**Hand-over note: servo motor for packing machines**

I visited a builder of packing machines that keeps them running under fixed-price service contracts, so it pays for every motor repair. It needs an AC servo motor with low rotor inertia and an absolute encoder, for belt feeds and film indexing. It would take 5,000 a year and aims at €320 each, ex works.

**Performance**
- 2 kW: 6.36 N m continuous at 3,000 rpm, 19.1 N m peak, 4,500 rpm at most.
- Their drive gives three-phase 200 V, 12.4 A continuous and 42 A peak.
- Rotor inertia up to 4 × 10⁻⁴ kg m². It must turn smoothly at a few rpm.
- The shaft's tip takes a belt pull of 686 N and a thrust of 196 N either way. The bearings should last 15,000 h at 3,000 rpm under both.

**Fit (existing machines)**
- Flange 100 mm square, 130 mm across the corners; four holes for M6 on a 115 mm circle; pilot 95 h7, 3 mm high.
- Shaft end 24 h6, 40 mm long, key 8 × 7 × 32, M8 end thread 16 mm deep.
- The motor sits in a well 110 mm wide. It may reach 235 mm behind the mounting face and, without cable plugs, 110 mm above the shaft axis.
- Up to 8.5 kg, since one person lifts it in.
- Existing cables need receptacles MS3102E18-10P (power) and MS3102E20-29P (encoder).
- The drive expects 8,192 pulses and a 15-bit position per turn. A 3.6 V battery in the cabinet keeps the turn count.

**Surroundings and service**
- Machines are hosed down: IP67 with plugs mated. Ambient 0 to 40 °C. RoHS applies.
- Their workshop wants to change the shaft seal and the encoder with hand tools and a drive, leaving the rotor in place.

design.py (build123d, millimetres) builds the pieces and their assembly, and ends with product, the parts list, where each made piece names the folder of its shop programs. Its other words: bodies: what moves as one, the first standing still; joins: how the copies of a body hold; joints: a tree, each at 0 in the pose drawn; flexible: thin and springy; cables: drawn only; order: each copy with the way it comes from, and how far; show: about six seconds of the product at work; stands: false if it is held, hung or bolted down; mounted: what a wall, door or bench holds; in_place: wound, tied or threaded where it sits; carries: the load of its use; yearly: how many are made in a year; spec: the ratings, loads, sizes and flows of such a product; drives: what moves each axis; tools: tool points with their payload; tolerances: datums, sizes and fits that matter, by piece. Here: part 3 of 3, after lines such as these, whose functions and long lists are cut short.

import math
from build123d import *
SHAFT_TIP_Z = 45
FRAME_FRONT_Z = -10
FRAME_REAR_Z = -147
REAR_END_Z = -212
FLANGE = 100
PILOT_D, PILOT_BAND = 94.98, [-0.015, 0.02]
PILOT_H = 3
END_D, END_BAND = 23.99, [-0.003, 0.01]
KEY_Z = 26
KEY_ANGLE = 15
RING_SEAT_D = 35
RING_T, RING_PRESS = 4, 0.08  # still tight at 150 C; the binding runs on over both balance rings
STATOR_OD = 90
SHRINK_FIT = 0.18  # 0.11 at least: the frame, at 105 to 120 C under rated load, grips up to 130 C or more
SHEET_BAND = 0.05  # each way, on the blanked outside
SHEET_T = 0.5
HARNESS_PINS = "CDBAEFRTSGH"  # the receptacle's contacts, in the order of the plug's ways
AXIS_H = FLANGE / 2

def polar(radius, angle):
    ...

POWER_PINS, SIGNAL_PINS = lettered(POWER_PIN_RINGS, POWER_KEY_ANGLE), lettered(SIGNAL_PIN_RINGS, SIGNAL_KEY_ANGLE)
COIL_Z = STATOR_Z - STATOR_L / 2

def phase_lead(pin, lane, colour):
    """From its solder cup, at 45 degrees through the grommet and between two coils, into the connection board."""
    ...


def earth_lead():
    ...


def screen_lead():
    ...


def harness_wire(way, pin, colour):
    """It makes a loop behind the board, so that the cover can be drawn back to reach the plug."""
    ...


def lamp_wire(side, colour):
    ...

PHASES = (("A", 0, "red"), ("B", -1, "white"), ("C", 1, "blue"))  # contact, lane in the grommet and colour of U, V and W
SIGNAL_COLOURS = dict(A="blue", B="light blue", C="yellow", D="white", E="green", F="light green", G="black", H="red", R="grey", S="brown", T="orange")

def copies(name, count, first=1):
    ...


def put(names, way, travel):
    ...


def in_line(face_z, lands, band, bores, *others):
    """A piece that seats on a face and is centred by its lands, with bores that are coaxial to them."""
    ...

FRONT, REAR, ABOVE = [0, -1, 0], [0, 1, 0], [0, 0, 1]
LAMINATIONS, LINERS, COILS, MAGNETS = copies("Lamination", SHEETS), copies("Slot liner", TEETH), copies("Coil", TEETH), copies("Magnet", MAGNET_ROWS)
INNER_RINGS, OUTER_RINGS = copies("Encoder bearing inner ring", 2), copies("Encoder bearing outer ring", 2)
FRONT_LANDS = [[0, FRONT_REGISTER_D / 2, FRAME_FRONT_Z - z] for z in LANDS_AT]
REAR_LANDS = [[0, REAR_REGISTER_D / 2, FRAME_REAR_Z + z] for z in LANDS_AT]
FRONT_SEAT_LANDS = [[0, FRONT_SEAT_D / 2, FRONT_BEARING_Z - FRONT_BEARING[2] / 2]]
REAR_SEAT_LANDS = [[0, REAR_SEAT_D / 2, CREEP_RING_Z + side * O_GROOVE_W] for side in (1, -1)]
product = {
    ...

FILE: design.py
    # Supply rails; the drive with its fuses, overload trip and contactor, the stop circuit and the battery stand in the cabinet:
    #   200 V three-phase from the drive, 12.4 A rated, 42 A peak: power contacts A, B, C -> red, white and blue 2 mm2 leads -> connection board -> U, V, W, three coils in series each, in star
    #   protective earth: power contact D -> green 2 mm2 lead -> lug and screw on the frame; brackets, cover, box and power receptacle meet it on bare faces
    #   5 V, 0.2 A at most, from the drive: encoder contacts H, G -> harness -> board; the board feeds the LED with 20 mA through its own plug
    #   3.6 V 20 uA from the battery: encoder contacts T, S -> harness -> resistor and blocking diode -> the board's turn counter
    #   signals: line pairs on A to F to the drive's encoder input, reset on R
    #   the encoder cable's screen: encoder contact J -> green lead -> lug and screw in the cover
    "cables": [
        *[phase_lead(*phase) for phase in PHASES],  # these and the earth lead have 60 mm to spare for soldering, which lies folded in the box
        earth_lead(),
        screen_lead(),
        *[harness_wire(way, pin, SIGNAL_COLOURS[pin]) for way, pin in enumerate(HARNESS_PINS)],
        lamp_wire(1, "red"),
        lamp_wire(-1, "black"),
    ],
    "order": [
        {"group": "wound core", "steps": [
            {"put": LAMINATIONS[:1]},
            *[put(sheet, FRONT, 5) for sheet in LAMINATIONS[1:]],
            put(LINERS, FRONT, 100),
            put("End insulator-1", FRONT, 10),
            put("Terminal insulator-1", REAR, 10),
            *[{"put": [name], "in_place": "wound"} for name in COILS],
            put("Connection board-1", REAR, 10)]},  # soldered, with its three leads, before the varnish dip
        {"group": "front end", "steps": [
            {"put": ["Front bracket-1"]},
            put(["Front bearing outer ring-1", "Front bearing inner ring-1"], REAR, 25),
            put("Bearing retainer-1", REAR, 10),
            put(copies("Sealing ring", 3), FRONT, 15),
            put(copies("Retainer screw", 3), FRONT, 35),
            put("Front O-ring-1", REAR, 20)]},
        {"group": "rotor", "steps": [
            {"put": ["Shaft-1"]},
            put("Balance ring-2", REAR, 60),
            *[put(name, FRONT, 190) for name in MAGNETS],
            put("Balance ring-1", FRONT, 95),
            {"put": ["Magnet binding-1"], "in_place": "wound"},  # then the rotor is magnetised and balanced
            put(["Rear bearing inner ring-1", "Rear bearing outer ring-1"], REAR, 40)]},
        {"group": "rear end", "steps": [
            {"put": ["Rear bracket-1"]},
            put("Wave spring-1", FRONT, 35),
            put("Bearing O-ring-1", FRONT, 30),
            put("Rear O-ring-1", FRONT, 10)]},
        {"group": "board", "steps": [
            {"put": ["Encoder board-1"]},
            put(["Harness socket-1", "LED socket-1"], REAR, 10),
            put("Photodiode array-1", FRONT, 10)]},
        {"group": "encoder", "steps": [  # built, aligned and tested on a clean bench
            {"put": ["Encoder base-1"]},
            put([OUTER_RINGS[1], INNER_RINGS[1]], REAR, 15),
            put([OUTER_RINGS[0], INNER_RINGS[0]], FRONT, 10),
            put("Infrared LED-1", FRONT, 15),
            put("Encoder hub-1", REAR, 20),
            put("Grating-1", REAR, 10),  # a suction gauge on the preloaded hub's disc seat holds it at the optical gap until its glue has set
            put("Code disc-1", REAR, 15),
            put("Counter magnet-1", REAR, 10),
            put("@board", REAR, 20),
            put("LED plug-1", REAR, 10),
            put(copies("Board screw", 3), REAR, 25),  # tightened once the board, powered, has been slid to the strongest signals
            put("Leaf spring-1", FRONT, 10),
            put(copies("Base screw", 2), FRONT, 15)]},
        {"group": "cover", "steps": [
            {"put": ["Encoder cover-1"]},
            put("Screen lug-1", FRONT, 45),
            put("Screen screw-1", FRONT, 50),
            put("Encoder gasket-1", ABOVE, 10),
            put(["Encoder receptacle-1", *copies("Encoder contact", len(SIGNAL_PINS))], ABOVE, 20),
            put(copies("Receptacle screw", 4), ABOVE, 35),
            put("Rear O-ring-2", FRONT, 10)]},
        {"put": ["Frame-1"]},
        put("@wound core", FRONT, 150),  # on a mandrel whose key lies in the top slot's mouth; two degrees either way will do
        put("Lead grommet-1", ABOVE, 15),
        put("@front end", FRONT, 25),
        put(copies("Bracket screw", 4), FRONT, 30),
        put("@rotor", REAR, 205),  # on a guide, and drawn into the front bearing by the end tap, against the inner ring
        put("Circlip-1", FRONT, 60),  # over a sleeve that guards the seal's track
        put("Oil seal-1", FRONT, 55),
        put("@rear end", REAR, 50),
        put(copies("Bracket screw", 4, 5), REAR, 45),
        put("Earth lug-1", ABOVE, 10),
        put("Lock washer-1", ABOVE, 10),
        put("Earth screw-1", ABOVE, 15),
        put("Box gasket-1", ABOVE, 20),
        put("Terminal box-1", ABOVE, 20),
        put("Power O-ring-1", ABOVE, 10),
        put(["Power receptacle-1", *copies("Power contact", len(POWER_PINS))], ABOVE, 20),
        put(copies("Box screw", 4), ABOVE, 55),
        put("@encoder", REAR, 25),
        put("Harness plug-1", REAR, 10),
        put("Hub screw-1", REAR, 25),  # direct current holds the rotor, and the hub is turned until the encoder reads zero
        put(copies("Base screw", 2, 3), REAR, 35),  # the last of the zero is trimmed in the leaf spring's slots
        put("@cover", REAR, 40),
        put(copies("Cover screw", 4), REAR, 55),
        put("Rating label-1", ABOVE, 10),
        put("Warning label-1", ABOVE, 10),
        put("Key-1", [-polar(1, KEY_ANGLE)[1], 0, polar(1, KEY_ANGLE)[0]], 10),
    ],
    "show": [
        {"move": {"shaft": 90}, "seconds": 0.7},
        {"move": {"shaft": 180}, "seconds": 0.7},
        {"move": {"shaft": -180}, "seconds": 1.4},
        {"move": {"shaft": 1080}, "seconds": 3.2, "steady": True},
    ],
    "tolerances": {  # registers and spigots hold the bands of H7/js6 about their sizes as drawn; each bearing seat is turned with its spigot
        "Frame": in_line(FRAME_FRONT_Z, FRONT_LANDS[1:], "JS7", [*REAR_LANDS[1:], [0, STATOR_OD / 2, COIL_Z]]),
        "Front bracket": in_line(FRAME_FRONT_Z, FRONT_LANDS, "js6", FRONT_SEAT_LANDS, {"at": [0, PILOT_D / 2, PILOT_H / 2], "size": PILOT_BAND}),
        "Rear bracket": in_line(FRAME_REAR_Z, REAR_LANDS, "js6", REAR_SEAT_LANDS),
        "Lamination": {"features": [{"at": [0, (STATOR_OD + SHRINK_FIT) / 2, SHEET_T / 2], "size": [-SHEET_BAND, SHEET_BAND]}]},
        "Balance ring": {"features": [{"at": [0, (RING_SEAT_D - RING_PRESS) / 2, RING_T / 2], "size": "JS7"}]},
        "Shaft": {"features": [{"at": [0, -END_D / 2, KEY_Z], "size": END_BAND}]},
    },
    "stands": False,
    "mounted": ["Front bracket-1"],  # four M6 screws hold the flange on the machine
    "carries": [{"on": ["Shaft-1"], "newtons": 686}],
    "spec": {
        "size": [FLANGE, SHAFT_TIP_Z - REAR_END_Z, 146],
        "grams": 7400,
        "volts": 200,
        "watts": 2000,
        "ip": 67,
        "mates": [["Front bracket-1", "PCD 115"], ["Shaft-1", "M8"]],
        "loads": [{"on": "Shaft-1", "newtons": 686, "way": [0, 0, -1], "at": [0, -SHAFT_TIP_Z, AXIS_H]}, {"on": "Shaft-1", "newtons": 196, "way": REAR, "at": [0, -SHAFT_TIP_Z, AXIS_H]},
                  {"joint": "shaft", "newton_metres": 19.1}],
    },
}
